Hi, next year's big toy is a remote-controlled humanoid robot for ages five and up that fires foam discs. It needs white armour with blue trim, dark fists, lit-up eyes and a voice. Kids want something that visibly walks, with legs and arms moving in step. They'll also pose the arms by hand, and the arms must stay where they're put. We're planning 100,000 a year.

The robot has to fit our box: 370 mm tall and 280 mm wide at most. With the handset and all cells the set should stay under 1.2 kg. On a hard floor its top speed should be 80 mm/s or better, and it shouldn't fall over on a 5 degree slope, whatever the arms are doing. It has to shoot the refill discs we already sell: 40 mm across with a 16 mm hole, 4 mm thick, 0.3 g. At least eight per load, one press for one disc, never above 0.08 J. It runs at 6 V from AA cells, for an hour of play. Children mustn't reach the cells without a tool, and a cell put in backwards mustn't be charged by the others. The handset also takes AAs, fits a small hand (140 by 70 mm at most), works from 3 m in front and has at least ten commands, one of them a stop. It'll be sold under EN 71-1 and EN 62115, so expect falls from table height and 90 N pulls on anything that can be gripped.

We're set up like most toy houses: assembly lines, a tool room, paint and printing. Outside we can get plastics moulded, blown or formed, rubber, foam, textiles, die castings, wire and sheet metal, turned parts, fasteners, small motors and electronics.

## Design

**What the floor and the child ask of it**

I allow the robot 1.1 kg of the 1.2 kg, so it weighs 10.8 N. On a 5 degree slope it needs 0.94 N to climb and about 0.54 N for rolling (5% of the weight), 1.5 N in all. The hard loads come from the child: falls, 90 N pulls, and arms forced while the toy walks.

**Walking without lifting a foot**

A true walker must stand on one leg. With the feet 104 mm apart, that takes 10.8 N × 52 mm = 0.56 N·m at a hip, plus sensing. Wheels hidden under both feet avoid this. Run together they glide; run in turn they push the feet past each other and swing the legs. The hips need no motors.

Free legs would let the trunk topple. Each leg is therefore a parallelogram: hip and ankle are 94 mm apart, and a parallel ABS rod runs 12 mm behind and 8 mm below them. The trunk stays parallel to the soles. It could still slide towards one foot, so a nylon rocker in the pelvis joins the two hip levers: one leg goes forward as the other goes back. The swing stops at 12 degrees each way, where the rod's sleeve meets the end of a slot in the thigh. That moves a foot 94 × sin 12° = 19.5 mm.

If a child blocks the trunk, a foot can push until its tyres slip, at about 5.4 N × 0.8 = 4.3 N. The rocker then feels 4.3 × 94/12 = 34 N at each ball.

A 4 mm steel shaft runs through both hips into the outer thighs, against splaying. With all the weight on one foot it sees 10.8 × 32 = 346 N·mm, or 55 MPa. A 90 N sideways pull at the ankle gives 8,460 N·mm: about 1,350 MPa, if the shaft takes it alone.

**A gearbox in each shoe**

A 130-size motor lies across each foot. It gives 0.83 mN·m at 3,800 rpm. Three stages of 10 to 37 teeth make 50.7 to 1; at 65% efficiency the axle gets 27 mN·m at 75 rpm. On 28 mm tyres that is 0.11 m/s and 1.9 N per foot, so even one foot covers the 1.5 N.

At wheel slip the last gear carries 4.3 × 14/9.25 = 6.5 N. With 3 mm of face and module 0.5 that is about 15 MPa at the tooth root. If a wheel is held fast, the stalled motor gives 4.3 × 50.7 × 0.65 / 9.25 = 15 N, or 35 MPa, which acetal stands until the motor's fuse trips. The gears turn on 2 mm pins in moulded seats; ball bearings would add nothing at these loads. Small idle wheels stand far forward in the toe, and a skid under the heel catches a backward tip.

**Throwing a ring softly**

A sprung striker must be cocked for every shot, and it hits the edge of soft foam. A spinning roller stores nothing dangerous and takes the disc gently. The disc passes between a 22 mm rubber-treaded roller and a 12 mm idler. Their gap is 55.3 − 11 − 6 = 38.3 mm, a squeeze of 1.7 mm. The roller sits directly on a fast 130 motor. Even if a disc left at the full rim speed of the unloaded motor, 11,500 rpm or 13.2 m/s, it would carry 0.026 J.

Ten discs stand in a tube in the chest. A crank and a nylon pusher with an 18 mm stroke shove out the lowest one through a 5.2 mm gate, too low for two. The disc meets roller and idler in the last 3 mm of the stroke. A second motor, geared down, turns the crank once a second, and a cam closes a switch at home, so one press is one disc.

The cells fill the back, the slot takes the front and the shoulders take the sides, so a hatch has no good place there. The head is the lid: it tips back almost 100 degrees on a friction hinge.

**Arms that give way**

Links from the hip levers turn a crank in each shoulder. With a rigid arm, a child who raised it would drive the legs to their stops and then strain the link, so crank and arm meet through a rubber washer. The clutch spring (0.9 mm wire, three active coils) is pressed from 13 to 7 mm and gives about 31 N. At 0.6 friction and 4.75 mm mean radius, that holds 88 mN·m. An arm of about 65 g, all of it taken at the fist 120 mm out, needs 77. A hard pull closes the spring after about 2 mm and then comes on the screw in the nylon spindle.

**Shells for 100,000 sets**

Blown shells are cheap to tool but can't carry screw posts and bearings. Injection-moulded ABS halves can. Walls are 2 mm (2.2 mm on the feet), inner plates 1.6 mm, and the sculpted sides lean 2 degrees for release. Head, trunk and arms part front from back, with screws behind; the legs part inner from outer, with screws on the inner side. Stepped lips align the main seams. Blue and dark trim is moulded in its colour, so no paint can chip; visor and forearm caps are clear polycarbonate. Gears and wheels are moulded acetal. Axles are cold-formed from wire, contacts stamped, discs die-cut.

**Cells, leads and commands**

Four AA cells lie across the back under a door with a captive screw. At each plus end two ribs stand 0.7 mm through the contact: the pip passes between them, but the flat end of a reversed cell stops on them. The handset's two cells can't charge each other, so it has no ribs.

The foot motors' leads enter the pelvis 12 mm from the hip's axis, where they move only 2.5 mm each way. The head's leads bend round the smooth hinge barrel. The six plugs on the main board all differ, so none can be swapped.

Radio would work from behind, but needs pairing and approval. Infrared with a receiver behind the visor is enough for play from the front. The handset has twelve keys on one silicone mat.

**Building it face down**

Launcher, head, legs and arms are built separately. The chest then lies on its face in a nest, and pelvis front, launcher with head, legs with pelvis back, arms and main board go in from above, each screwed fast before the next. The back closes last. For service it comes off the same way, because crest and shoulder stripes part where the shells do. Each sole drops out with its motor and gears.

**Check against the brief**

- Size: met; 332 mm tall (370 allowed) and about 250 mm wide over the forearm caps (280 allowed).
- Mass: the first estimate was 930 g for the set; adding up the pieces suggests about 1,070 g. Under 1.2 kg either way, to be weighed.
- Top speed: met by calculation, 0.11 m/s against 0.08 with both feet running. Walking, with one foot running at a time, is half that.
- 5 degree slope: to be tested. The worst case, head open and both arms straight back, is estimated to tip at 7 degrees.
- Discs: load and energy met, with ten discs for eight and 0.026 J at 6 V, a third of the 0.08 J allowed. One disc per press depends on soft foam feeding cleanly; to be tested.
- Supply: 6 V met. At 0.7 A, cells that give 1.5 Ah last two hours; to be tested.
- Reversed cells: not shown at the one plus contact that no spring holds back. Play of 0.6 mm in its grooves lets it lean past the ribs, so the grooves must be narrowed. Cell access: a tool is needed, as asked; whether the doors stay shut in a fall is to be tested.
- Handset: met at 123 by 60 mm (140 by 70 allowed), with twelve commands (ten asked) including stop. The 3 m range is to be tested.
- Eyes and voice: a lamp board behind the visor, and a 27 mm speaker in the back of the head; the lamps and sound parts aren't in the model yet.
- Legs and arms in step: the links tie them together; the gait is to be tested.
- Arms holding a pose: met by calculation while friction exceeds 77/(31 × 4.75) = 0.52. The stem's grease must be kept off the washer; to be tested.
- EN 71-1, EN 62115, falls and 90 N pulls: not shown, and to be tested. First, how the hip's shafts and journals share the sideways pull must be worked out. The handset's mast needs a thicker neck: 90 N on 3.6 mm is 8.8 MPa, about what soft TPE bears.

Some weak spots stay open. Play in the pivots acts over only 12 mm, so the trunk may lean about 3 degrees; the tipping estimate must include that. The gait is timed without feedback and will drift; it needs a hip switch. From the floor a disc drops 222 mm in 0.21 s, so at an estimated 4 to 5 m/s (it also spins, and leaves slower than the roller's rim) it lands only about a metre away; the buyer must say if that will do.

design.py (build123d, millimetres) builds the pieces and their assembly, and ends with product, the parts list, where each made piece names the folder of its shop programs. Its other words: bodies: what moves as one, the first standing still; joins: how the copies of a body hold; joints: a tree, each at 0 in the pose drawn; stops: copies that meet at the end of a range; loops: pins that close a linkage; couples: gears, screws, belts and cables; followers: pushed along until they touch; rolls: how it runs on the floor; springs: their two ends; cables: drawn only; order: each copy with the way it comes from, and how far; show: about six seconds of the product at work; along: threaded on before the wire is fixed; beside: lies by the product; yearly: how many are made in a year; spec: the ratings, loads, sizes and flows of such a product; drives: what moves each axis; tools: tool points with their payload. Part 1 of 4:

FILE: design.py
import functools
import math

from build123d import *


# ================================================================ sizes
# The robot faces -Y and its left side is +X. Shells are drawn where they sit when it stands straight.
WALL, THIN = 2, 1.6  # shells; inner plates and ribs
DRAFT, SEAT_DRAFT, PIN_DRAFT, SKIN_DRAFT = 1, 0.6, 0.8, 2
PLAY, FIT, GRIP, STRETCH = 0.25, 0.1, 0.06, 0.7  # running, nesting and pressed fits; rubber on its rim
SNUG, LEAD_IN = 0.12, 0.4  # greased pivots that keep the trunk upright and the arms off the legs; chamfers at their mouths
LIP_INSET, LIP_H, LIP_SINK = 1.05, 1.2, 1.5  # the stepped lip in each seam: its depth under the skin, its height, and the room inside it
RELIEF, TRIM, SEAT = 1.2, 1.3, 0.18  # height of raised plates; thickness of trim pieces, and their glue gap
STATIONS, FAR = 22, 70  # sections in a loft; a length that passes any skin

# Thread-forming screws and their posts
SCREW_D, SCREW_L, LONG_L, PILOT, CLEARANCE = 2.6, 8, 10, 2.15, 2.9
BOSS_D, WELL_D, WELL_POST, SOCKET = 5.4, 5.6, 8, 1.2
COLLAR_D, COLLAR_L = 8, 6  # washer-head screws
PIVOT_D, LINK_T = 5.4, 2.8  # moulded pivots under washer-head screws; links that turn on them
PIN_D, SHAFT_D, PEG_D = 2, 3, 4

STRIDE, LEFT_RAISE, RIGHT_RAISE = 3.5, 94, 42

# ================================================================ modelling aids
# A way is an axis with its sign. Places across an axis are (y, z) for X, (x, z) for Y and (x, y) for Z.
WAYS = {s + a: Vector(*(float(s + "1") * (a == b) for b in "XYZ")) for s in "+-" for a in "XYZ"}
FRONT, BACK, OUTER, INNER = "-Y", "+Y", "+X", "-X"
CUT = Mode.SUBTRACT


def sign(way):
    return 1 if way[0] == "+" else -1


def tan(degrees):
    return math.tan(math.radians(degrees))


def spot(axis, at, level):
    place = list(at[:2])
    place.insert("XYZ".index(axis), level)
    return Vector(*place)


def polar(r, angle, at=(0, 0)):
    return at[0] + r * math.cos(math.radians(angle)), at[1] + r * math.sin(math.radians(angle))


def rect(u0, u1, v0, v1):
    return [(u0, v0), (u1, v0), (u1, v1), (u0, v1)]


def other(points):
    return [(-p[0], *p[1:]) for p in points]


def pair(*points):
    return list(points) + other(points)


def both(*half):
    """A symmetric outline from its right half."""
    return list(half) + other([p for p in reversed(half) if p[0]])


def corners(axis, points, level, radius, grow):
    """Each corner of an outline that is grown all round: where it begins, where it ends and, if it is rounded, its centre."""
    ps = [spot(axis, p, level) for p in points]
    turn = sum((a.cross(b) for a, b in zip(ps, ps[1:] + ps[:1])), Vector())
    for k, p in enumerate(ps):
        a, b = (ps[k - 1] - p).normalized(), (ps[(k + 1) % len(ps)] - p).normalized()
        half, convex = math.radians(a.get_angle(b)) / 2, math.copysign(1, b.cross(a).dot(turn))
        r = points[k][2] if len(points[k]) > 2 else radius
        inward = (a + b).normalized() / math.sin(half)
        tip, reach = p - inward * grow * convex, (r + grow * convex) / math.tan(half) if r else 0
        yield tip + a * reach, tip + b * reach, p + inward * r if r else None


def outline(axis, points, level, radius=0, grow=0):
    """A sketch of straight lines across the axis; corners are rounded by radius, or by their own as (u, v, r)."""
    cs = list(corners(axis, points, level, radius, grow))
    arcs = [Edge.make_three_point_arc(a, c + (a + b - c * 2).normalized() * (a - c).length, b) for a, b, c in cs if c is not None]
    return Face(Wire(arcs + [Edge.make_line(p[1], q[0]) for p, q in zip(cs, cs[1:] + cs[:1])]))


def pad(axis, points, root, tip, radius=0, draft=DRAFT, grow=0):
    """An outline extruded from root to tip, narrowing by the draft."""
    if not draft:
        return Solid.extrude(outline(axis, points, root, radius, grow), WAYS["+" + axis] * (tip - root))
    ends = ((root, radius, grow), (tip, radius, grow - abs(tip - root) * tan(draft)))
    low, high = (list(corners(axis, points, *end)) for end in ends)
    faces = [outline(axis, points, *end) for end in ends]
    for k, (a, b, c) in enumerate(low):
        faces.append(Face(Wire.make_polygon([low[k - 1][1], a, high[k][0], high[k - 1][1]])))
        if c is not None:
            faces.append(Face.revolve(Edge.make_line(a, high[k][0]), (a - c).get_angle(b - c), Axis(c, (a - c).cross(b - c))))
    return Solid(Shell(faces))


def rib(axis, points, tip, root, radius=0, draft=DRAFT, grow=0):
    """The same, drawn at its tip and widening to the root."""
    return pad(axis, points, tip, root, radius, -draft, grow)


def slab(axis, points, a, b, radius=0, grow=0):
    return pad(axis, points, a, b, radius, 0, grow)


def cone(axis, at, a, b, d_a, d_b):
    plane = Plane(spot(axis, at, a), z_dir=WAYS["+" + axis] * (b - a))
    return Solid.make_cylinder(d_a / 2, abs(b - a), plane) if d_a == d_b else Solid.make_cone(d_a / 2, d_b / 2, abs(b - a), plane)


def rod(axis, at, a, b, d):
    return cone(axis, at, a, b, d, d)


def post(axis, at, tip, root, d, draft=DRAFT):
    """A drafted post or core pin, d across at its tip."""
    return cone(axis, at, tip, root, d, d + 2 * abs(root - tip) * tan(draft))


def pilot(axis, at, mouth, end, d=PILOT):
    """A screw's hole, d across at its mouth."""
    return post(axis, at, mouth, end, d, -PIN_DRAFT)


def turned(axis, at, *profile):
    """A profile of (diameter, level) revolved about the axis."""
    out = spot(axis, polar(0.5, 50), 0)
    face = Face(Wire.make_polygon([spot(axis, at, level) + out * d for d, level in profile]))
    return Solid.revolve(face, 360, Axis(spot(axis, at, 0), WAYS["+" + axis]))


def block(x0, x1, y0, y1, z0, z1):
    return Solid.make_box(abs(x1 - x0), abs(y1 - y0), abs(z1 - z0), Plane((min(x0, x1), min(y0, y1), min(z0, z1))))


def past(way, level):
    """All that lies beyond a level."""
    return slab(way[1], rect(-400, 400, -400, 400), level, level + 400 * sign(way))


def less(shape, *tools):
    return Compound(shape.cut(*tools).solids())


def united(first, *rest):
    return Compound(first.fuse(*rest).solids()) if rest else first


def within(shape, *tools):
    return [s for t in tools for s in (shape & t).solids()]


def clipped(way, level, body, *features):
    """Posts and ribs, ended inside the wall of a half shell."""
    beyond = less(past(way, level), body)
    return [s for f in features for s in f.cut(beyond).solids()]


def flipped(shape):
    """The piece for the other side."""
    return shape.mirror(Plane.YZ)


def faired(rows, count):
    """Rows at even steps, on curves that pass through the given ones and never overshoot them."""
    steps = [math.hypot(b[0] - a[0], max(abs(v - u) for u, v in zip(a[1:-1], b[1:-1]))) for a, b in zip(rows, rows[1:])]
    rates = [[(v - u) / h for u, v in zip(a, b)] for a, b, h in zip(rows, rows[1:], steps)]
    slopes = [rates[0], *([2 * p * q / (p + q) if p * q > 0 else 0 for p, q in zip(a, b)] for a, b in zip(rates, rates[1:])), rates[-1]]
    out = []
    for i in range(count):
        s, k = i * sum(steps) / (count - 1), 0
        while k < len(steps) - 1 and s > steps[k]:
            s, k = s - steps[k], k + 1
        t, h = s / steps[k], steps[k]
        out.append([(1 + 2 * t) * (1 - t) ** 2 * a + t * (1 - t) ** 2 * h * p + t * t * (3 - 2 * t) * b + t * t * (t - 1) * h * q
                    for a, b, p, q in zip(rows[k], rows[k + 1], slopes[k], slopes[k + 1])])
    return out


@functools.cache
def stations(rows, inset):
    """The sections of the face that lies inset under the skin, or over it if inset is negative."""
    if not inset:
        return faired(rows, STATIONS)
    fine, out, way = faired(rows, 600), [], math.copysign(1, inset)
    for r in faired(rows, 60 if abs(inset) >= WALL - 0.2 else STATIONS):
        s = r[0] + inset * (1 - 2 * (r[0] - rows[0][0]) / (rows[-1][0] - rows[0][0]))
        near = [(f, math.sqrt(max(inset ** 2 - (f[0] - s) ** 2, 0))) for f in fine if abs(f[0] - s) <= abs(inset) + 1e-6]
        out.append((s, *(w * min(w * f[i] - d for f, d in near) for i, w in ((1, -way), (2, way), (3, way), (4, way))), r[5]))
    return faired(out, STATIONS) if len(out) > STATIONS else out


def sections(rows, along, up, inset, base, sink, draft):
    """Half sections through rows: (place along, from and to across, height on the minus and on the plus side, fullness).
    A fullness of 0.55 gives an ellipse, 1 a rounded square. The sides lean in by the draft, the ends by half of it."""
    a, c = WAYS["+" + along], WAYS[up]
    b = WAYS["+" + next(n for n in "XYZ" if n not in along + up)]
    foot, table, curves = WAYS["+" + up[1]] * base - c * sink, stations(rows, inset), []
    for k, (s, v0, v1, minus, plus, full) in enumerate(table):
        p, q = table[max(k - 1, 0)], table[min(k + 1, STATIONS - 1)]
        steep = min(math.hypot(1, max(abs(q[1] - p[1]), abs(q[2] - p[2])) / (q[0] - p[0])), 3)
        half, high = (v1 - v0) / 2, (plus if sign(up) > 0 else minus) + sink
        waist, tilt = half - tan(draft) * steep * full * high, tan(draft / 2) * (1 - 2 * (s - table[0][0]) / (table[-1][0] - table[0][0]))
        side = [(half, 0), (waist, full * high), (full * waist, high)]
        poles = [foot + a * (s + tilt * w) + b * ((v0 + v1) / 2 + v) + c * w for v, w in side + other(side[::-1])]
        curves.append(Edge.make_bspline(poles[::sign(up)], [0, 0, 0, 0, 1, 1, 2, 2, 2, 2], 3))
    return curves


def closed(shell, along):
    """A lofted shell's two ends, each closed across its chord; and the rim that is left open."""
    ends = [e for e in shell.edges() if abs((e @ 0 - e @ 1).dot(WAYS["+" + along])) < 1e-3]
    chords = [Edge.make_line(e @ 0, e @ 1) for e in ends]
    return [Face(Wire([e, chord])) for e, chord in zip(ends, chords)], chords + [e for e in shell.edges() if e not in ends]


@functools.cache
def skin(rows, along, up, inset=0, base=0, sink=0):
    """Half a sculpted body. It stands on its parting plane at base and rises toward up; sink carries it on past the parting."""
    shell = Shell.make_loft([Wire([e]) for e in sections(rows, along, up, inset, base, sink, SKIN_DRAFT)])
    ends, rim = closed(shell, along)
    return Solid(Shell([shell.face(), Face(Wire(rim)), *ends]))


@functools.cache
def whole(rows, along, inset=0, draft=SKIN_DRAFT):
    """Front and back of a sculpted body in one."""
    wires = [Wire(halves) for halves in zip(*(sections(rows, along, way, inset, 0, 0, draft) for way in (FRONT, BACK)))]
    if not draft:
        return Solid.make_loft(wires)
    shell = Shell.make_loft(wires)
    return Solid(Shell([*shell.faces(), *closed(shell, along)[0]]))


def centred(*rows):
    """Rows (place, half width, front, back, fullness) of a body that is the same left and right."""
    return tuple((s, -w, w, front, back, full) for s, w, front, back, full in rows)


def spindle(*rows):
    """Rows (place, half width, half depth, fullness) of a body that is also the same in front and behind."""
    return tuple((s, -w, w, h, h, full) for s, w, h, full in rows)


# Screwed joints between two halves. A place is (u, v, level at which the halves' posts meet).
def bosses(way, places, d=BOSS_D, bore=PILOT, depth=50):
    """Cored posts that take the screws."""
    s = sign(way)
    return [less(post(way[1], p, p[2], p[2] + FAR * s, d), pilot(way[1], p, p[2], p[2] + depth * s, bore), cone(way[1], p, p[2], p[2] + 0.4 * s, bore + 0.7, bore - 0.1)) for p in places]


def wells(way, places):
    """Hollow posts that reach down to the bosses and centre on them."""
    s = sign(way)
    return [less(post(way[1], p, p[2] - SOCKET * s, p[2] + FAR * s, WELL_POST), post(way[1], p, p[2], p[2] - 2 * s, BOSS_D + 2 * FIT, 5)) for p in places]


def well_holes(way, places):
    s = sign(way)
    return [turned(way[1], p, (0, p[2]), (CLEARANCE, p[2]), (CLEARANCE, p[2] + THIN * s), (WELL_D, p[2] + THIN * s),
                   (WELL_D + 2 * FAR * tan(DRAFT), p[2] + (THIN + FAR) * s), (0, p[2] + (THIN + FAR) * s)) for p in places]


# Seams: the front or outer half has a lip, which enters a rebate in the other
def footprint(lobes, way, inset, height):
    """The outline of a half body at its parting, extruded along the way (or against it, if the height is negative)."""
    faces = [lobe.faces().filter_by(Axis((0, 0, 0), WAYS[way]))[0] for lobe in lobes(way, inset)]
    return united(*(Solid.extrude(face, WAYS[way] * height) for face in faces))


def seam(lobes, way, gaps):
    """The lip or the rebate of a half, before it is hollowed, and how it goes in. Both leave off in the gaps."""
    inset, height, grow, mode = (LIP_INSET, -LIP_H, 0, Mode.ADD) if way in (FRONT, OUTER) else (LIP_INSET - FIT, LIP_H + 0.2, -0.3, CUT)
    return {"objects": less(footprint(lobes, way, inset, height), *(slab(way[1], gap, -FAR, FAR, 0, grow) for gap in gaps)), "mode": mode}


def facing(way, at, level):
    """The place of a part whose own +Z points along the way."""
    return Location(Plane(spot(way[1], at, level), x_dir=(0, 1, 0) if way[1] == "X" else (1, 0, 0), z_dir=WAYS[way]))


def in_wells(way, places):
    return [facing(way, p, p[2] + THIN * sign(way)) for p in places]


# ================================================================ the skin
# ---- head
HELMET = centred((268, 29.5, 33, 31, 0.6), (271, 32.5, 36, 34.5, 0.6), (285, 33, 37, 36, 0.6), (298, 32.5, 35, 36, 0.58), (308, 30, 30.5, 33, 0.57),
                 (317, 25, 24.5, 28, 0.57), (324, 17, 16.5, 20, 0.57), (328, 6, 6, 7, 0.57))
BAND_H = 2
BAND = {FRONT: both((12.5, 303.5), (15, 309), (17.5, 340)), BACK: both((14, 310), (17.5, 340))}
CREST, CREST_Z = both((8, -40), (11.5, -18), (12, 40)), 309
JAW = {FRONT: [(10.5, 268.9), (40, 268.9), (40, 287), (24, 283.5), (23.5, 276), (11, 276)], BACK: [(22, 268.9), (40, 268.9), (40, 287), (25, 284)]}
CHIN = both((9.6, 266.6), (9.6, 272), (6.2, 281.7))
VISOR = both((12.6, 303.2), (15.6, 308), (26, 304), (28.5, 291), (22, 286), (0, 285))
VISOR_END, VISOR_FLANGE, VISOR_POSTS = -15, rect(-13, 13, 281.5, 307.5), pair((10, 283.3), (10, 305.7))
EAR_Z, EAR_ROOT, EAR_FACE, EAR_DISH = 299.5, 27, 36.5, 15
HELMET_GAPS = [rect(-27, 27, 260, 280), rect(-40, 40, 284, 315), rect(-4, 4, 320, 335)]  # in the lip: neck, ears, crest
HELMET_SCREWS = pair((23, 281, -6), (19, 312, -4))
LAMP_Y, LAMP_SCREWS, LAMP_BOARD = -16, [(0, 278), (0, 311.5)], rect(-14, 14, 274.8, 315.5)
SPEAKER_D, SPEAKER_Z, SPEAKER_Y, SPEAKER_RIM = 27, 294, 24, 2
SPEAKER_SCREWS = pair((16.4, SPEAKER_Z, SPEAKER_Y - SPEAKER_RIM))
NECK_D, NECK_Z, NECK_FLANGE_D, NECK_FLANGE_Z = 45, 264.5, 51, 270.5
HINGE, KNUCKLE_D, KNUCKLE_X, HINGE_EAR_X = (30.5, NECK_Z), 6.4, (3, 9.2), (9.25, 12.3)
HEAD_TILT, HINGE_GAP, BOLT_D, BOLT_L, BOLT_HOLE, WASHER_T = 99.5, 18, 3, 30, 3.2, 0.5

# ---- trunk
CHEST = centred((171, 29, 37, 33, 0.72), (175, 31.5, 39, 35, 0.72), (186, 40, 41, 41, 0.73), (198, 53.5, 44, 44, 0.75), (212, 59.5, 47, 44, 0.75),
                (226, 60, 48, 44, 0.72), (240, 60, 44.5, 44, 0.72), (251, 57, 40, 41, 0.72), (260, 50, 34, 35, 0.72), (265, 39, 27.5, 29, 0.74))
STRAP_TOP = 273.5
STRAP = tuple((x, low, high, depth, depth, 0.7) for x, low, high, depth in
              ((29, 214, 256, 32), (34.5, 204, 269.5, 43), (42, 205, STRAP_TOP, 42), (50, 208, 269, 37), (56, 216, 252, 23)))
STRIPE, STRIPE_END, STRIPE_PEG = rect(35.5, 47.5, -60, 60), [(20, 261), (60, 236), (60, 180), (20, 180)], (41.5, 0)
STRIPE_REAR = 26  # it ends above a screw
BREAST = both((0, 251, 60), (27, 246, 20), (35, 233), (28, 214), (18, 212), (15, 199.5))
COLLAR_RIDGE = [(43, 240), (47, 238, 2), (45.5, 227, 4), (38, 221, 3), (33, 208), (29.8, 209.5), (35.5, 223.5, 3), (42.5, 229, 2)]
MIDRIFF = both((15.5, 198.5, 1), (18.5, 211.5, 1))
BELLY = both((19, 173.5, 3), (23, 196.5, 2))
FLANK = [(26.5, 176, 2), (31, 176.5, 2), (47, 203), (52, 221), (37, 225), (32, 213), (31, 194)]
STUD_AT, STUD_TILT, STUD = (38.6, 184.5), 40, ((0, -1.2), (13, -1.2), (12, 0.7), (9, 0.9), (8.2, 1.5), (0, 1.9))
VENTS = [rect(x, x + 1.6, 201, 212) for x in (36.5, 39.5, 42.5)]
SLOT = rect(-23, 23, 221.5, 228.5)
DOTS, DOT_D, DOT_BAR_Y = [(x, 184) for x in (-10.2, 0, 10.2)], 8, -34
TORSO_GAPS = [rect(-25.5, 25.5, 160, 280), rect(-70, 70, 221, 245), rect(37.5, 45.5, 266, 280), rect(-45.5, -37.5, 266, 280)]  # waist and neck, shoulders, pegs
TORSO_SCREWS = pair((42, 261, -17), (41, 197, -9), (49.8, 209, -9))
WAIST_X, WAIST_Y, WAIST_Z = 21, 20, 173.6  # the pelvis's neck and the underside of its flange
WAIST_LUG, WAIST_SCREWS = (13.3, 20.6, 183), {FRONT: pair((17, 178.2, -WAIST_Y)), BACK: pair((17, 179.2, WAIST_Y + 5))}  # lugs on the neck, screwed to the torso
PELVIS_X = 20
BELT = centred((154.2, 40, 24, 35, 1), (157.5, 44, 27, 38.5, 1), (166, 44.5, 27.5, 39, 1), (170.6, 38, 26, 36, 0.95))
CROTCH = centred((130, 17, 20, 20, 0.9), (134, 19.5, 25, 23, 0.9), (152, PELVIS_X, 31.5, 25, 0.9), (160, 24, 34, 26, 0.86), (169.6, 27, 35.5, 26, 0.82))
HIP_PLATE = [(27, 165.5), (50, 165.5), (50, 155), (32, 155), (30.5, 158)]
SHIELD = both((12.5, 135.5), (14.5, 152), (17, 167.5))
WAISTBAND = both((20.5, 163.5), (22, 168.5))
PELVIS_SCREWS, PELVIS_GAPS = pair((31, 162.4, -6)), [rect(-26, 26, 150, 180), rect(13, 26, 125, 151), rect(-26, -13, 125, 151)]

# ---- arms, drawn hanging from the shoulder's axis
SHOULDER_Z = 233
SHOULDER = ((60.5, -19, 41, 15, 17, 0.62), (65, -22, 46, 17.5, 21, 0.62), (74, -22, 39, 15.5, 23, 0.62), (83, -17, 30, 11, 22, 0.6), (90, -7, 22, 7, 16, 0.58),
            (93, 2, 14, 4, 8, 0.56))
UPPER_ARM, UPPER_AT, UPPER_TILT = spindle((-40, 12, 12, 0.58), (-30, 16, 16, 0.58), (-16, 14.5, 15.5, 0.58), (-6, 9.5, 13, 0.58), (0, 6, 9, 0.58)), (72, -8), -34
FOREARM = spindle((-66, 18, 19.5, 0.64), (-62, 21.5, 23.5, 0.64), (-48, 24.5, 28, 0.62), (-31, 25, 29, 0.6), (-15, 21, 24, 0.58), (-5, 14, 16, 0.56), (0, 6, 7, 0.56))
ELBOW_AT, FOREARM_TILT, WRIST = (102.5, -25), 12, -66  # turned in so far that the hanging fist still passes the thigh by 3
CUFF_RIBS = [[(x - 3.5, -62), (x + 3.5, -62), (x + 2, -46), (x - 2, -46)] for x in (-4, 11)]
ELBOW_PLATE = [(-4, 6), (30, 6), (30, -8), (8, -12), (-4, -7)]
CAP, CAP_TAB = both((21.5, -47, 2), (21.5, -35, 14), (11, -17, 10)), both((5, -19), (5, -11))
CAP_KEY, CAP_PEGS = both((5, -47), (4, -36)), [(0, -41), (0, -23)]
ARM_SCREWS, FOREARM_SCREWS = [(75, 19, -2), (81, -25, -2)], [(-13, -44, -10), (11, -52, -10)]
ARM_GAPS, FOREARM_GAPS = [rect(55, 69, -16, 16)], [rect(-14, 14, -70, -60), *(rect(16, 32, z - 4, z + 4) for _, z in CAP_PEGS)]  # shoulder, wrist, pegs
PALM = [(-13, -66.5, 2), (12, -66.5, 2), (15, -71, 3), (15, -87, 3), (8, -94, 3), (-8, -92, 3), (-15, -82, 3), (-15.5, -71, 3)]
FINGERS = {FRONT: [(7, -88, 3), (7, -97, 3), (-7, -98, 3), (-15, -89, 3), (-9, -82, 3)], BACK: [(7, -88, 3), (7, -97, 3), (-8, -99, 3), (-15.8, -89, 3), (-9, -82, 3)]}
THUMB = [(-2, -68, 1.5), (-13, -69, 1.5), (-17, -76, 1.5), (-14, -85, 1.5), (-8, -83, 1.5), (-8, -77, 1.5), (-2, -74, 1.5)]
FIST_H, FIST_BEVEL, FIST_SCREWS, WRIST_X, WRIST_Y = 16, 1.6, [(6, -74, -3)], 8, 9
GRIP_AT, GRIP_R, GRIP_FLOOR = (-0.5, -84.5), 5, -7  # the hollow that the fingers close round
KNUCKLES = [(9.5, -93.4, 0.6), (16, -87.4, 0.6), (16, -84.5, 0.6), (14.2, -84.5), (14.2, -86.7), (8.3, -92.2)]

# ---- legs
HIP, ANKLE, KNEE, LEG_X = (0, 146), (0, 52), (2, 96), 48
THIGH = ((89, -13, 20, 16, 12, 0.7), (102, -16, 21, 19, 15, 0.7), (118, -18.5, 22, 24, 16.5, 0.7), (134, -17, 24, 26, 13.5, 0.7), (145, -13.5, 22, 26, 10.5, 0.7),
         (150.5, -10, 16, 24, 7.5, 0.7), (152.5, -7, 9, 20, 5.5, 0.7))
THIGH_PLATE = [(-30, 122), (-15, 121), (-9, 112), (-3, 112), (2, 117), (30, 117), (30, 147), (-30, 147)]
THIGH_PANEL, THIGH_RIBS = [(-5, 123, 2), (14, 121, 2), (15, 140, 2), (-2, 142, 2)], [rect(3, 12, z, z + 1.6) for z in (125, 129, 133)]
HIP_DIMPLE = (4.5, 146.5)
THIGH_SCREWS, THIGH_GAPS = [(-8, 136, 46), (1, 125, 48)], [rect(-30, 30, 80, 94)]
SHIN = ((34, -14, 23, 16, 23, 0.62), (41, -18, 26, 19.5, 27, 0.62), (52, -23, 29, 23, 31, 0.62), (64, -25, 30, 24.5, 32, 0.62), (80, -24, 28, 24, 29, 0.64),
        (94, -21, 25, 23, 22, 0.68), (102, -19.5, 24, 22.5, 19, 0.7))
KNEE_D, KNEE_FACE, KNEE_PEGS = 21, {OUTER: 72.5, INNER: 23.5}, [(KNEE[0] + y, KNEE[1]) for y in (-5, 5)]
KNEE_PAD, KNEE_PAD_X = [(-10, 84), (-24.5, 88), (-24, 103), (-21, 106), (-10, 106)], 9
SHIN_PLATE = [(-21.5, 59), (-21.5, 71), (-10, 77), (-8, 85), (21, 85), (25, 60), (2, 48)]
SHIN_SCREWS = [(-16.5, 66, 50), (23, 70, 50)]
SHIN_GAPS, ANKLE_WEB = [rect(-40, 40, 25, 39), rect(-40, 40, 82, 115)], rect(-0.55, 0.55, 45, 67)
FOOT_X, SOLE_Z, FOOT_WALL = 52, 2.5, 2.2
FOOT = centred((-2, 36, 55, 56.5, 0.67), (11, 35, 52.5, 55, 0.67), (18, 34, 49.5, 53, 0.67), (23, 33, 44.5, 50, 0.66), (30, 31, 36.5, 45, 0.66),
               (37, 28.5, 28, 38, 0.66), (41, 26.5, 23.5, 33, 0.66))
ANKLE_HOLE, WELT_Z = both((24.3, -21, 21), (24.3, 29, 22.5)), 15
TOE_PANEL, TOE_PEGS, TOE_RECESS = both((0, -46.5, 60), (17.5, -43.5), (24, -16), (21.5, -16), (11, -23.5, 20)), [(0, -39), (0, -29)], 0.8
ROUNDEL, ROUNDEL_D = (3, 22), 28
HEEL, HEEL_Z = rect(-45, 45, 28, 70), 30

# ================================================================ the works
MODULE, BACKLASH, SHIFT = 0.5, 0.09, 0.3
PINION_T, GEAR_T, CRANK_T = 10, 37, 50
GEAR_W, PINION_W, HUB_L, GEAR_STEP = 2.2, 4.3, 3.5, 3
GEAR_PIN_L = 16
PIN_START = (GEAR_W + PINION_W - HUB_L - GEAR_PIN_L) / 2  # from the wheel's face
MESH, CRANK_MESH = MODULE * (PINION_T + GEAR_T) / 2, MODULE * (PINION_T + CRANK_T) / 2
MOTOR_D, MOTOR_FLATS, MOTOR_L, MOTOR_BOSS, MOTOR_CAP, MOTOR_SHAFT = 20.1, 15.1, 25, 6.15, 10, 9.5  # size 130, to the FA-130 pattern
MOTOR_SEAT = MOTOR_FLATS / 2 + 0.2  # from the axis to whatever stands beside a flat
STRAP_W, STRAP_DEPTH, STRAP_SCREW = 13, 12, 12.6  # the strap over a launcher motor's tail; its screws, from the motor's axis

# ---- foot drive, about the middle of the foot
WHEEL_D, RIM_D, WHEEL_W, WHEEL_X, CASTER_D, CASTER_W, AXLE_L = 28, 24, 7, 11, 11, 3, 34
AXLE_Y, AXLE_Z, CASTER_Y = 26.5, WHEEL_D / 2, -42.3
FOOT_GEARS = [(AXLE_Y - 2 * MESH, -6), (AXLE_Y - MESH, -6 + GEAR_STEP)]  # y of the pin, x of the wheel's face
FOOT_MOTOR_Y, FOOT_MOTOR_X = AXLE_Y - 3 * MESH, 2
GEAR_COVER_Z, GEAR_COVER_SCREWS = 25, [(-19, -12, 15), (-19, 6, 15), (17.5, 6, 15)]
GEAR_COVER = [(-23, -15.5, 4), (23.3, -14, 2), (23.3, 4, 2), (21, 10, 2), (10.4, 10), (10.4, 31, 2), (-10.4, 31, 2), (-10.4, 10), (-23, 10, 3)]
SOLE_SCREWS = pair((22, -25, 13), (26.5, 11, 17))
CHEEK_X, ANKLE_PIN_L, ANKLE_LAND, ROD_PIN_L = (4, 6.5), 28, 3, 14
SKID, SKID_Z = rect(-8, 8, 49, 50.4), 0.8

# ---- walking linkage
SWING, ROD_OFFSET, ROD_W, ROD_EYE_D = 12, (12, -8), 6.4, 8.6
CROSS_SHAFT_D, ROD_SHAFT_L, HIP_SHAFT_L, HIP_BOSS_X, HIP_WEB = 4, 110, 104, 46, rect(-0.55, 0.55, 137, 155)  # both shafts run across the pelvis, from thigh to thigh
LEG = HIP[1] - ANKLE[1]
ROD_TOP = (HIP[0] + ROD_OFFSET[0], HIP[1] + ROD_OFFSET[1])
JOURNAL_D, JOURNAL_FLAT, LEVER_X, LEVER_HUB_X = 9, 3.8, (7.5, 11.5), 17.2
BALL_D, BALL_Y, LEVER_PIN, ROCKER_W = 6, -12, (-9, 12), 11
BALL_X = sum(LEVER_X) / 2
WIRE_HOLE, WIRE_HOLE_D, WIRE_NOTCH = (2, 134.3), 4.2, (-2.5, 6.5, 132.7, 136)  # the foot's leads, through the thigh and into the pelvis
ROD_SLEEVE_D, ROD_SLEEVE_END, ROD_SLOT_W, TONGUE_X = 7, 21.3, 7.9, (15.8, 18.2)
CRANK_R, CRANK_X, SLEEVE_D, SLEEVE_END = 10, (48.5, 51.7), 17, 60.2
SPINDLE_D, SPINDLE_END, STEM_D, STEM_CORE, FLANGE, FLANGE_X = 5.6, 41.5, 13, 8.6, rect(-9, 9, -12, 12), (62.8, 66.3)
CLUTCH_WIRE, CLUTCH_D, CLUTCH_FREE, LINING_D, LINING_T = 0.9, 8.4, 13, (6.4, 12.6), 1
BEARING_X, BEARING_SCREWS, KEEPER_X, KEEPER_Y = (52.2, 55.4), [(52.2, z, 0) for z in (-14.5, 14.5)], (43.1, 44.9), (7, 15.4)  # the shoulder's cap, about its axis
LINK_BENDS, LINK_W = (172, 219), 8

# ---- launcher
DISC_D, DISC_HOLE, DISC_T, DISCS, DISC_DROOP, LIP_Y = 40, 16, 4, 10, 14, -49.3
DECK_Z, GATE = 222, 5.2
DECK = both((23, -42.5), (23, -36.5), (40, -30, 3), (41, -14, 4), (36, -3, 4), (36, 22, 4), (29, 29.5))
BORE_D, TUBE_D = 41, 45
ROLLER, ROLLER_D, ROLLER_HUB_D, IDLER, IDLER_D, ROLLER_W = (-30, -21), 22, 19, (25.3, -21), 12, 4
ROLLER_Z, ROLLER_KEYS, ROLLER_KEY_R, ROLLER_KEY_D, TREAD_BORE, LAUNCH_TURN = DECK_Z + (GATE - ROLLER_W) / 2, 6, 7.5, 1.8, 12, -35
LAUNCHER_SCREWS, LAUNCHER_LUGS = pair((31, 12), (31, -1)), pair((33, 212, -25.5))
THROW, CRANK_AT, CRANK_PIVOT_D, CRANK_PIN_D, YOKE_X, FINGER_W, FINGER_Y = 9, (0, -8), 5, 4, 12.5, 4, 21.6
FINGER_L, FINGER_H, TAIL_W, LEDGE_Y = 8.5, 2.4, 8, 7.5
FEED_GEARS = [((CRANK_MESH, CRANK_AT[1] + MESH), 208.4), ((CRANK_MESH, CRANK_AT[1]), 208.4 + GEAR_STEP)]  # pin, z of the wheel's face
FEED_MOTOR, FEED_FLOOR = (CRANK_MESH - MESH, CRANK_AT[1] + MESH), 203
FEED_CASE, PUSHER_Z = rect(-22, 25.3, -23, 14.3), (218.2, 220.2)
HOME_BASE, HOME_BLOCK, HOME_H, HOME_HOLES, HOME_PEG_D = rect(-7, 0.6, -4, 15), rect(-3, 0.6, 9.4, 15), 5.8, [(-5, -1.25), (-5, 5.25)], 1.9  # a leaf switch on its base
LEAF_ROOTS, LEAF_TAGS = [(-0.4, 10), (-1.8, 10)], (19, 17)  # its front leaf, which has the nose, and its rear one
LEAF_L, LEAF_T, LEAF_Z, CONTACT_L, CONTACT_GAP, NOSE_D = 14, 0.2, (2.9, 5.4), 13, 0.45, 3
HOME_AT, HOME_Z, HOME_CAM, HOME_TRAVEL, HOME_WINDOW = (-5, CRANK_AT[1]), 208.2, 4.7, 4.8, rect(-20.5, -14, -3.5, 7.5)

# ---- supply: IEC LR6 (AA) cells, at most 14.5 x 50.5
CELL_D, CELL_L, CELL_PITCH, BAY_L, BAY_DEPTH = 14.3, 50.3, 14.9, 56.6, 17
PLATE_T, PLATE_W, PLATE_H, TAG_HOLE, SPRING_D, SPRING_WIRE, SPRING_FREE = 0.5, 13.4, 14.2, 1, 5.4, 0.5, 9.5
GUARD_SPAN, GUARD_H, GUARD_PROUD, GUARD_PLAY = (3.2, 4.3), 8, 0.7, 0.4  # ribs beside the pip, which is at most 5.5 across and at least 1 high
TAG_AT, TAG_W, CLINCH, DOOR_TAB_Y = -THIN - 0.55, 3.4, 2, -2 * WALL - FIT
PACK, PACK_Y, BAY_Z = both((22, 174.5, 3), (35, 188, 3), (35, 255.5, 5)), 50, 217
SWITCH_Z, SWITCH_Y, SWITCH_HOLES, SWITCH_TRAVEL, SWITCH_PITCH, SWITCH_PINS = 180.5, 41, 9, 3, 4.7, 10
DOOR_SCREW_D, DOOR_SCREW_L, INSERT_D, INSERT_Y = 2.5, 10, 3.5, (-6.5, -10.5)
CLIP_D, GROOVE_D, GROOVE_Y = 4.5, 1.9, (-5.8, -6.4)  # for a DIN 6799 clip, size 1.9
BOARD_T, MAIN_Y, MAIN_SCREWS, SCREW_HOLE = 1.6, 19.1, pair((16, 197)), 2.7  # the main board's parts face the back
MAIN_BOARD = both((30, 184.5), (34.5, 190), (34.5, 201.5), (41, 204.5), (41, 217.5))
PH, XH, ZH = (2, 3.9, 4.5, 8), (2.5, 4.9, 5.75, 9.8), (1.5, 3, 3.5, 5.6)  # JST plugs: pitch, length beyond the pins, width, mated height
PLUGS = {"left foot": ((25, 189.5), 2, PH), "right foot": ((-24.5, 189.5), 3, PH), "feed": ((1, 189), 4, PH), "head": ((32, 213.5), 6, PH),
         "launch": ((-26, 214), 2, ZH), "supply": ((-35.5, 212), 2, XH)}  # place, poles and kind: no two are alike
CABLE_PADS_Z, SPEAKER_PADS_Z, PAD_PITCH = 288.5, 284, 3.6
TIE_AT, TIE_WAY = (0, 24, 274.5), (0, -1, 1)

# ---- handset, standing on its lower end
HANDSET = centred((0, 8, 5, 9, 0.8), (3.5, 16, 7.5, 13, 0.85), (13, 24.5, 9.5, 17, 0.9), (26, 27.5, 10, 18, 0.92), (46, 26.5, 10, 18, 0.92), (62, 27.5, 10, 18, 0.92),
                  (78, 29.5, 10, 18, 0.92), (89, 28, 10, 17.5, 0.9), (99, 21, 9, 15, 0.86), (104, 12.5, 7, 11, 0.8), (105.5, 7, 5, 7, 0.8))
GRIPS = [[(-35, 65), (-21, 65), (-14, 52, 8), (-14, 41, 8), (-21, 26, 12), (-19, 11, 10), (-12, 2), (-35, 2)],
         [(35, 34), (19, 34), (14, 43, 8), (14, 53, 8), (22, 68, 12), (22, 88, 10), (14, 100), (35, 100)]]
GRIP_NOTCHES = [(-28.3, z) for z in (29, 47, 54)] + [(27.9, 47), (28.1, 54), (30.9, 76)]
MAST_X, MAST_Z, MAST_NECK, MAST_FLANGE = -24, 100, (3.6, 97.4), (5.2, 94.6)
MAST_FOOT, MAST = ((0, 84), (6, 84), (7.6, 96), (7.6, MAST_Z), (0, MAST_Z)), ((7.4, 110.5), (4.6, 113), (4.2, 121), (2.4, 122.5), (0, 122.7))
LOOP_AT, LOOP_R, LOOP_D = (16, 103), 5.8, 3.2
RING_Z, RING_D, HALF_KEY_D, KEY_GAP, OVAL_Z, OVAL = 76, (22, 35), 16.6, 2, (41, 51), (7.6, 3.2)
LOW_KEYS = [[(11.5, 38.5, 1), (7.5, 35.5, 1), (9, 25.5, 1), (16, 25.5, 1), (15.3, 33, 6)], [(9, 23.8, 1), (2.2, 18.5, 1), (3.5, 11, 1), (10, 13.5, 6), (14, 18.5, 1)]]
KEY_TOP, MAT_T, KEY_TRAVEL, KEY_BOARD_Y = -11.8, 1.5, 0.5, -1.85
MAT, WEB_W, PILL_D, PILL_T = both((12, 8), (19.6, 14), (19.6, 90.5), (12, 100.5)), 1, 4, 0.5
KEY_BOARD, KEY_PEGS = both((12, 8), (18.3, 14), (18.3, 92), (12, 100.5)), [(0, 30), (10, 96)]
INDICATOR, EMITTER_Z, KEY_PEG_HOLE, SUPPLY_PADS = (-10, 96), 102.3, 2.5, (4.5, 95)
HANDSET_SCREWS = pair((23, 84, 1.3), (22.6, 27, 1.3))
HANDSET_GAPS = [rect(-40, 40, 78, 115), rect(-40, 40, 21.5, 32.5)]
HANDSET_PACK, HANDSET_PACK_Y, HANDSET_BAY_Z = both((18.5, 14, 4), (18.5, 90, 4)), 20.8, 54
HANDSET_AT, HANDSET_TURN = (143.5, 5), 18


# ================================================================ head
def helmet_body(way, inset=0, sink=0):
    return skin(HELMET, "Z", way, inset, 0, sink)


def helmet_lobes(way, inset):
    return [helmet_body(way, inset)]


def ears(way, inset=0):
    """The round ear bosses, each with a dished face; or the room inside them."""
    face = EAR_FACE - inset
    if inset:
        profile = [(0, EAR_ROOT - 3), (28 - 2 * inset, EAR_ROOT - 3), (23 - 2 * inset, face - 2.2), (0, face - 1.2)]
    else:
        profile = [(0, EAR_ROOT - 1), (27, EAR_ROOT - 1), (25, face - 3), (20.5, face), (EAR_DISH + 1.5, face), (EAR_DISH, face - 1.3), (0, face - 1.3)]
    ear = less(turned("X", (0, EAR_Z), *profile), past(BACK if way == FRONT else FRONT, 0))
    return [ear, flipped(ear)]


def neck_notch(way):
    """The opening for the neck plate, with a slot for its key in front and for the leads behind."""
    slot = rib("Y", rect(-2.1, 2.1, 262, NECK_FLANGE_Z + 0.3), sign(way) * (29.5 if way == BACK else 25.2), 0)
    return [rod("Z", (0, 0), 262, NECK_FLANGE_Z + 0.3, NECK_D + 0.6), slot]


def neck_ledges(way):
    """Ledges that hold the neck plate's flange down."""
    top = NECK_FLANGE_Z + WALL + FIT
    return [rib("Y", rect(s * 16, s * 24, top + 0.3, top + 0.3 + THIN), 0, sign(way) * 30) for s in (1, -1)]


def crest_hole():
    return rod("Z", (0, 0), 322, 335, PEG_D + 2 * FIT)


def visor_window(grow=0):
    return pad("Y", VISOR, -4, -45, 0, DRAFT, 0.5 + grow)


def speaker_holes():
    places = [(0, SPEAKER_Z)] + [polar(r, a, (0, SPEAKER_Z)) for r, n in ((4.6, 6), (9.2, 12)) for a in range(0, 360, 360 // n)]
    return [rod("Y", p, 29, 40, 2) for p in places]


def helmet_half(way):
    with BuildPart() as half:
        add(helmet_body(way))
        add(within(helmet_body(way, -BAND_H), pad("Y", BAND[way], 0, 45 * sign(way))))
        add(within(helmet_body(way, -0.8), *(pad("Y", jaw, 0, 45 * sign(way)) for jaw in (JAW[way], other(JAW[way])))))
        if way == FRONT:
            add(within(helmet_body(way, -2.2), pad("Y", CHIN, -20, -45, 0, 3)))
        add(ears(way))
        add(**seam(helmet_lobes, way, HELMET_GAPS))
        add(helmet_body(way, WALL, LIP_SINK), mode=CUT)
        add(clipped(way, 0, helmet_body(way, WALL / 2, 1), *neck_ledges(way)))
        add([*neck_notch(way), crest_hole()], mode=CUT)
        add(ears(way, WALL), mode=CUT)
    return half.part


def make_helmet_front():
    with BuildPart() as front:
        add(helmet_half(FRONT))
        add(clipped(FRONT, 0, helmet_body(FRONT, WALL / 2, 1), *bosses(FRONT, HELMET_SCREWS + [(*p, LAMP_Y) for p in LAMP_SCREWS])))
        add(visor_window(), mode=CUT)
    return front.part


def make_helmet_back():
    at, seat = (0, SPEAKER_Z), SPEAKER_Y - SPEAKER_RIM + 0.3
    cradle = less(post("Y", at, seat, 45, SPEAKER_D + 2.6), rod("Y", at, seat, SPEAKER_Y, SPEAKER_D + 2 * FIT), post("Y", at, 45, seat, SPEAKER_D - 2.4),
                  *(rod("Y", p, seat, 45, BOSS_D - 1.5) for p in SPEAKER_SCREWS))
    with BuildPart() as back:
        add(helmet_half(BACK))
        add(clipped(BACK, 0, helmet_body(BACK, WALL / 2, 1), *wells(BACK, HELMET_SCREWS), united(cradle, *bosses(BACK, SPEAKER_SCREWS))))
        add(well_holes(BACK, HELMET_SCREWS) + speaker_holes(), mode=CUT)
    return back.part


def make_visor():
    with BuildPart() as visor:
        add(within(helmet_body(FRONT, 0.5), visor_window(-0.2)))
        add(within(helmet_body(FRONT, WALL + 0.25, 1), pad("Y", VISOR_FLANGE, -20, -45)))
        add([helmet_body(FRONT, WALL + 1.5, 2), past(BACK, VISOR_END)], mode=CUT)
        add(within(helmet_body(FRONT, WALL + 0.8, 1), *(post("Y", p, LAMP_Y, -45, 2.2) for p in VISOR_POSTS)))  # the lamp board bears on these
    return visor.part


def crest_body(inset):
    return whole(HELMET, "Z", -BAND_H - SEAT - TRIM + inset)


def crest_half(way):
    """The crest parts where the helmet does, so that the helmet can be opened."""
    with BuildPart() as crest:
        add(within(crest_body(0), pad("Z", CREST, CREST_Z, 340)))
        add(crest_body(TRIM), mode=CUT)
        add(post("Z", (0, 0), 325, 330.8, PEG_D - 0.2))
        add(past(BACK if way == FRONT else FRONT, sign(way) * FIT / 2), mode=CUT)
    return crest.part


def make_crest_front():
    return crest_half(FRONT)


def make_crest_back():
    return crest_half(BACK)


def knuckle_holes():
    return [rod("X", HINGE, 0, 70 * s, BOLT_HOLE) for s in (1, -1)]


def make_neck_plate():
    """The magazine's lid, which carries the head."""
    top = NECK_FLANGE_Z + WALL
    arm = [(19, NECK_Z), (HINGE[0], NECK_Z), (HINGE[0], NECK_Z + KNUCKLE_D / 2), (19, NECK_Z + KNUCKLE_D / 2)]
    with BuildPart() as plate:
        add(turned("Z", (0, 0), (0, NECK_Z), (NECK_D, NECK_Z), (NECK_D + 0.3, NECK_FLANGE_Z), (NECK_FLANGE_D, NECK_FLANGE_Z), (NECK_FLANGE_D, top), (0, top)))
        add(block(-11, 11, 17, 30, NECK_FLANGE_Z, top), mode=CUT)
        add(rib("Z", rect(-1.9, 1.9, -24.8, -21), 268.2, NECK_FLANGE_Z))  # key
        add(turned("Z", (0, 0), (24, NECK_Z), (24.4, NECK_Z - 2), (26.6, NECK_Z - 2), (27, NECK_Z)))  # keeps the discs down
        add([slab("X", arm, *(s * x for x in KNUCKLE_X)) for s in (1, -1)])
        add(rod("X", HINGE, -KNUCKLE_X[1], KNUCKLE_X[1], KNUCKLE_D))  # one smooth barrel: the head's leads bend round it, and never meet the bolt
        add(post("Z", (0, 0), NECK_Z + WALL, top, NECK_D - 2 * WALL), mode=CUT)
        add(knuckle_holes(), mode=CUT)
    return plate.part


# ================================================================ cell bays
# A bay is drawn about the middle of its door: the cells lie along X, and +Y points out of the shell.
def cell_rows(cells):
    return [(k - (cells - 1) / 2) * CELL_PITCH for k in range(cells)]


def bay_outline(cells):
    return rect(-BAY_L / 2, BAY_L / 2, -cells * CELL_PITCH / 2, cells * CELL_PITCH / 2)


def door_screw(cells):
    return (0, cells * CELL_PITCH / 2 + 4.6) if cells > 2 else (BAY_L / 2 + 4.6, 0)


def door_tabs(cells, reach, grow=0):
    if cells > 2:
        edge = -cells * CELL_PITCH / 2
        return [rect(x - 4 - grow, x + 4 + grow, edge - reach, edge + 2 * (not grow)) for x in (-15, 15)]
    return [rect(-BAY_L / 2 - reach, -BAY_L / 2 + 3.2 * (not grow), -1.2 - grow, 1.2 + grow)]


def contact_plates(cells):
    """Each contact as (end, z, cells that it spans); the cells lie in series."""
    z = cell_rows(cells)
    bridges = [((-1) ** k, (z[k] + z[k + 1]) / 2, 2) for k in range(cells - 1)]
    return [(-1, z[0], 1), (-1, z[-1], 1)] + bridges


def plate_width(span):
    return PLATE_W + (span - 1) * CELL_PITCH


def bay_walls(cells):
    ear = door_screw(cells)
    web = rect(-2.2, 2.2, ear[1] - 4, ear[1]) if cells > 2 else rect(ear[0] - 4, ear[0], -2.2, 2.2)
    return [rib("Y", bay_outline(cells), -BAY_DEPTH - THIN, -1, 0, DRAFT, THIN),
            post("Y", ear, INSERT_Y[1] - 2.2, -1, 2 * INSERT_D), post("Y", ear, INSERT_Y[0] - 1.4, -1, 8.6), post("Y", ear, -3.2, -1, 10.6), rib("Y", web, INSERT_Y[1] - 2.1, -1)]


def pole_guards(cells):
    """Two ribs stand through each plus contact. The pip passes between them; the flat end of a reversed cell stops on them, so that the others can't charge it."""
    face = BAY_L / 2 - PLATE_T - GUARD_PROUD + GUARD_H * tan(DRAFT)
    return [rib("Y", rect((-1) ** k * face, (-1) ** k * (BAY_L / 2 + 1), *(z + s * v for v in GUARD_SPAN)), GUARD_H - BAY_DEPTH, -BAY_DEPTH - 1)
            for k, z in enumerate(cell_rows(cells)) for s in (1, -1)]


def bay_hollow(cells):
    """The room for cells, contacts and door, less the cradles, the ribs that hold the contacts and, for more than two cells, the pole guards."""
    ribs = [rib("Y", rect(-12, 12, z + CELL_PITCH / 2 - 0.5, z + CELL_PITCH / 2 + 0.5), -BAY_DEPTH + 4, -BAY_DEPTH - 1) for z in cell_rows(cells)[:-1]]
    tags, half = [], cells * CELL_PITCH / 2
    for end, z, span in contact_plates(cells):
        for s in (1, -1):
            edge, x = z + s * plate_width(span) / 2, end * BAY_L / 2
            keeper = [(x - end * u, edge + s * v) for u, v in ((2.1, -0.8), (1.1, -0.8), (1.1, 0.15), (-1, 0.15), (-1, 1.2), (2.1, 1.2))]
            ribs.append(slab("Y", keeper, -BAY_DEPTH - 1, -BAY_DEPTH + 3))
        tags.append(block(end * BAY_L / 2, end * (BAY_L / 2 - 1.1), -BAY_DEPTH - THIN, -BAY_DEPTH, z - TAG_W / 2 - 0.3, z + TAG_W / 2 + 0.3))
    room = less(rib("Y", bay_outline(cells), -BAY_DEPTH, 1), *ribs, *(pole_guards(cells) if cells > 2 else []))
    ear = door_screw(cells)
    seat = turned("Y", ear, (0, 1), (7.4, 1), (7.4, -THIN), (CLIP_D + 0.9, -THIN), (CLIP_D + 0.7, INSERT_Y[0]), (INSERT_D, INSERT_Y[0]), (INSERT_D, INSERT_Y[1] - 1), (0, INSERT_Y[1] - 1))
    return [united(room, *tags, slab("Y", bay_outline(cells), -THIN + 0.6, 1, 0, 0.9), seat,  # for the door's ear, the screw's clip and the insert
                   slab("Y", rect(ear[0] - 3.7, ear[0] + 3.7, half - 1, ear[1]) if cells > 2 else rect(BAY_L / 2 - 1, ear[0], -3.7, 3.7), -THIN, 1))]


def tab_pockets(cells):
    return [rib("Y", tab, -WALL, -BAY_DEPTH - 3) for tab in door_tabs(cells, 3.2, 0.4)]


def door(cells):
    ear, half = door_screw(cells), cells * CELL_PITCH / 2
    with BuildPart() as lid:
        extrude(outline("Y", bay_outline(cells), 0, 0, -0.1), THIN, dir=(0, -1, 0))
        add([rod("Y", ear, -THIN, 0, 7), slab("Y", rect(ear[0] - 3.5, ear[0] + 3.5, half - 1, ear[1]) if cells > 2 else rect(BAY_L / 2 - 1, ear[0], -3.5, 3.5), -THIN, 0)])
        for tab, root in zip(door_tabs(cells, 2.2), door_tabs(cells, -0.1)):
            add([slab("Y", tab, DOOR_TAB_Y, -WALL - FIT), slab("Y", root, DOOR_TAB_Y, -1)])
        add([slab("Y", rect(x - 0.6, x + 0.6, -half + 2, half - 2), -BAY_DEPTH + CELL_D + 0.3, -1) for x in (-8, 8)])  # hold the cells down
        add([block(s * (BAY_L / 2 - 1.3), s * (BAY_L / 2 - 0.2), PLATE_H + PLAY - BAY_DEPTH, -1, z - 3, z + 3) for s in (1, -1) for z in cell_rows(cells)])  # and the contacts
        add(rod("Y", ear, -THIN, 0, DOOR_SCREW_D + 0.2), mode=CUT)
    return lid.part


def make_battery_door():
    return door(4)

def make_handset_door():
    return door(2)


def contact_outline(span, tag):
    """It is slotted for the pole guards at each cell, so that it fits either end of a bay."""
    w, middle, half, top = plate_width(span) / 2, sum(GUARD_SPAN) / 2, (GUARD_SPAN[1] - GUARD_SPAN[0]) / 2 + GUARD_PLAY, GUARD_H + GUARD_PLAY
    places = [u + s * middle for u in cell_rows(span) for s in (-1, 1)]
    slots = [(u + s * half, v, 0.3) for u in places if u > 0 for s, v in ((-1, 0), (-1, top), (1, top), (1, 0))]
    return both((TAG_W / 2, -tag, 0.5), (TAG_W / 2, 0, 0.3), *slots, (w, 0, 0.5), (w, PLATE_H, 3.5))


END_TAG, BEND_AT = 1.6 - TAG_AT, THIN + FIT / 2 - PLATE_T
BRIDGE_TAG = BEND_AT + 0.75 * math.pi * PLATE_T + CLINCH


def flat_contact(span, tag):
    with BuildPart() as plate:
        extrude(outline("Z", contact_outline(span, tag), 0), PLATE_T, dir=(0, 0, 1))
    return plate.part


def make_end_contact():
    """Its tag goes through the floor of the bay, and the lead that is soldered into it keeps it there."""
    with BuildPart() as plate:
        add(flat_contact(1, END_TAG))
        with Locations((0, TAG_AT, PLATE_T)):
            Hole(TAG_HOLE / 2)
    return plate.part


def make_bridge_contact():
    """Its tag goes through the floor of the bay, and is bent over behind it."""
    t, end = PLATE_T, 2 * PLATE_T + CLINCH
    hook = [(0, 0), (-BEND_AT - 2 * t, 0, 2 * t), (-BEND_AT - 2 * t, end), (-BEND_AT - t, end), (-BEND_AT - t, t, t), (0, t)]
    with BuildPart() as plate:
        add([flat_contact(2, BEND_AT), slab("X", hook, -TAG_W / 2, TAG_W / 2)])
    return plate.part


CELL_SPRING_L = BAY_L - 2 * PLATE_T - CELL_L


def tube(outer, wall, length):
    with BuildPart() as sleeve:
        with BuildSketch():
            Circle(outer / 2)
            Circle(outer / 2 - wall, mode=CUT)
        extrude(amount=length)
    return sleeve.part


def make_cell_spring():
    return tube(SPRING_D, SPRING_WIRE, CELL_SPRING_L)


def contact_places(bay, cells, span):
    return [bay * Location(Plane((end * BAY_L / 2, -BAY_DEPTH, z), x_dir=(0, 0, end), z_dir=(-end, 0, 0))) for end, z, n in contact_plates(cells) if n == span]


def cell_places(bay, cells, lift):
    """The minus end of each cell's place; lift moves it toward the plus end."""
    return [bay * facing("-X" if k % 2 else "+X", (-BAY_DEPTH + CELL_D / 2, z), (BAY_L / 2 - PLATE_T - lift) * (1 if k % 2 else -1)) for k, z in enumerate(cell_rows(cells))]


BAY = Pos(0, PACK_Y, BAY_Z)


# ================================================================ trunk
def torso_lobes(way, inset=0, sink=0):
    strap = skin(STRAP, "X", way, inset, 0, sink)
    return [skin(CHEST, "Z", way, inset, 0, sink), strap, flipped(strap)]


@functools.cache
def torso_body(way, inset=0, sink=0):
    pack = [rib("Y", PACK, PACK_Y - inset, 0, 0, SKIN_DRAFT, -inset)] if way == BACK else []
    return united(*torso_lobes(way, inset, sink), *pack)


def sleeve(at, a, b, grow=0):
    """The shoulder crank's sleeve, which tapers outward; or its bearing."""
    return cone("X", at, a, b, *(SLEEVE_D + grow - 2 * (abs(x) - CRANK_X[1]) * tan(SEAT_DRAFT) for x in (a, b)))


def torso_notches(way):
    """Openings in the parting edge: neck, waist, shoulders and the stripes' pegs."""
    s = sign(way)
    return [rod("Z", (0, 0), 258, 268, NECK_D + PLAY), rib("Y", rect(-WAIST_X, WAIST_X, 166, 175), s * (WAIST_Y + FIT), 0, 0, DRAFT, FIT),
            *(sleeve((0, SHOULDER_Z), 50 * t, 64 * t, SNUG) for t in (1, -1)), *(rod("Z", p, STRAP_TOP - 4, STRAP_TOP + 4, PEG_D + 2 * FIT) for p in pair(STRIPE_PEG))]


def shoulder_seats():
    """A half bearing on each side, between the posts for its cap."""
    x, posts = BEARING_X[0], pair(*((x, SHOULDER_Z + z, y) for x, z, y in BEARING_SCREWS))
    return [rib("Y", rect(t * x, t * (x + THIN), SHOULDER_Z - 12.8, SHOULDER_Z + 12.8), 0, -40, 0, SEAT_DRAFT) for t in (1, -1)] + bosses(FRONT, posts, depth=22)


def shelves(x0, x1, tip, root):
    """Ribs under and over the launcher."""
    low, high = DECK_Z - THIN - 0.15, DECK_Z + GATE + THIN + 0.15
    return [rib("Y", rect(x0, x1, *z), tip, root) for z in ((low - 1.3, low), (high, high + 1.3))]


def studs(way):
    """The round stud on each side of the waist."""
    stud = less(Pos(STUD_AT[0], 0, STUD_AT[1]) * Rot(0, STUD_TILT, 0) * turned("X", (0, 0), *STUD), past(BACK if way == FRONT else FRONT, 0))
    return [stud, flipped(stud)]


def chest_windows():
    return [rib("Y", SLOT, -40, -55, 0.8)]


def dot_pegs(grow=0):
    return [post("Y", p, -44, DOT_BAR_Y - 1, DOT_D + grow) for p in DOTS]


def make_torso_front():
    plates = [pad("Y", shape, 0, -55) for shape in (BREAST, BELLY, FLANK, other(FLANK))]
    guides = [rib("Y", rect(t * 23.4, t * 24.7, DECK_Z - 3, DECK_Z + 8), -38, -55) for t in (1, -1)]
    posts = bosses(FRONT, TORSO_SCREWS + WAIST_SCREWS[FRONT] + LAUNCHER_LUGS)
    with BuildPart() as front:
        add([torso_body(FRONT), *studs(FRONT)])
        add(within(skin(CHEST, "Z", FRONT, -RELIEF), *plates))
        add(within(skin(CHEST, "Z", FRONT, -2 * RELIEF + 0.3), *(pad("Y", v, -26, -50) for ridge in (*VENTS, COLLAR_RIDGE) for v in (ridge, other(ridge)))))
        add(within(skin(CHEST, "Z", FRONT, -RELIEF - 0.6), pad("Y", MIDRIFF, -26, -55)))
        add(**seam(torso_lobes, FRONT, TORSO_GAPS))
        add(torso_body(FRONT, WALL, LIP_SINK), mode=CUT)
        add(clipped(FRONT, 0, torso_body(FRONT, WALL / 2, 1), *posts, *shoulder_seats(), *shelves(-18, 18, -38, -55), *guides))
        add(torso_notches(FRONT) + chest_windows() + dot_pegs(FIT), mode=CUT)
    return front.part


def back_windows():
    """Bay, switch slot and hinge opening."""
    slot = slab("Y", rect(-3.5, 3.5, SWITCH_Z - 1.8, SWITCH_Z + 1.8), PACK_Y - WALL, PACK_Y + 1)
    hinge = rib("Y", rect(-HINGE_GAP, HINGE_GAP, 256.5, 270), 12, 55)
    return [*(BAY * s for s in bay_hollow(4)), slot, hinge]


BACK_SCREWS = TORSO_SCREWS + WAIST_SCREWS[BACK]


def make_torso_back():
    floor = PACK_Y - BAY_DEPTH - THIN
    switch_posts = bosses(BACK, pair((SWITCH_HOLES, SWITCH_Z, SWITCH_Y)), 4.6, 1.8)
    with BuildPart() as back:
        add([torso_body(BACK), *studs(BACK)])
        add(**seam(torso_lobes, BACK, TORSO_GAPS))
        add(torso_body(BACK, WALL, LIP_SINK), mode=CUT)
        add(clipped(BACK, 0, torso_body(BACK, WALL / 2, 1), *wells(BACK, BACK_SCREWS), *switch_posts))
        add([BAY * s for s in bay_walls(4)])
        add(shelves(16, 23, 25, floor + 0.5) + shelves(-23, -16, 25, floor + 0.5))
        add(torso_notches(BACK) + [BAY * s for s in tab_pockets(4)], mode=CUT)
        add(back_windows() + well_holes(BACK, BACK_SCREWS), mode=CUT)
    return back.part


def stripe_body(inset):
    return whole(STRAP, "X", -SEAT - TRIM + inset)


def stripe_end():
    return slab("Y", STRIPE_END, -70, 70)


def stripe_half(way):
    """A stripe parts where the torso does, so that the back can be taken off."""
    ends = [stripe_end(), past(BACK, -FIT / 2)] if way == FRONT else [past(BACK, STRIPE_REAR), past(FRONT, FIT / 2)]
    with BuildPart() as stripe:
        add(within(stripe_body(0), pad("Z", STRIPE, 240, 280)))
        add(stripe_body(TRIM), mode=CUT)
        add(rod("Z", STRIPE_PEG, STRAP_TOP - 2.5, STRAP_TOP + 0.7, PEG_D))
        add(ends, mode=CUT)
    return stripe.part


@functools.cache
def make_left_stripe_front():
    return stripe_half(FRONT)


@functools.cache
def make_left_stripe_back():
    return stripe_half(BACK)


def make_right_stripe_front():
    return flipped(make_left_stripe_front())


def make_right_stripe_back():
    return flipped(make_left_stripe_back())


def make_belly_lens():
    """Three dark studs on one bar. They are ornament: the robot takes its commands by the receiver behind the visor."""
    with BuildPart() as lens:
        extrude(outline("Y", rect(-15.5, 15.5, DOTS[0][1] - 5.2, DOTS[0][1] + 5.2), DOT_BAR_Y, 4), 1.3, dir=(0, -1, 0))
        add(within(skin(CHEST, "Z", FRONT, -RELIEF - 0.3), *dot_pegs(-FIT)))
        add([cone("Y", p, DOT_BAR_Y, -39.5, DOT_D - 3, DOT_D - 3.3) for p in DOTS], mode=CUT)
    return lens.part


def pelvis_lobes(way, inset=0, sink=0):
    return [skin(BELT, "Z", way, inset, 0, sink), skin(CROTCH, "Z", way, inset, 0, sink)]


@functools.cache
def pelvis_body(way, inset=0, sink=0):
    neck = pad("Y", rect(-WAIST_X, WAIST_X, 164, WAIST_Z + THIN + 2 * inset), 0, sign(way) * (WAIST_Y - inset), 0, SEAT_DRAFT, -inset)
    return united(*pelvis_lobes(way, inset, sink), neck)


def rod_shaft_seat():
    return rod("X", ROD_TOP, -23, 23, CROSS_SHAFT_D + FIT)
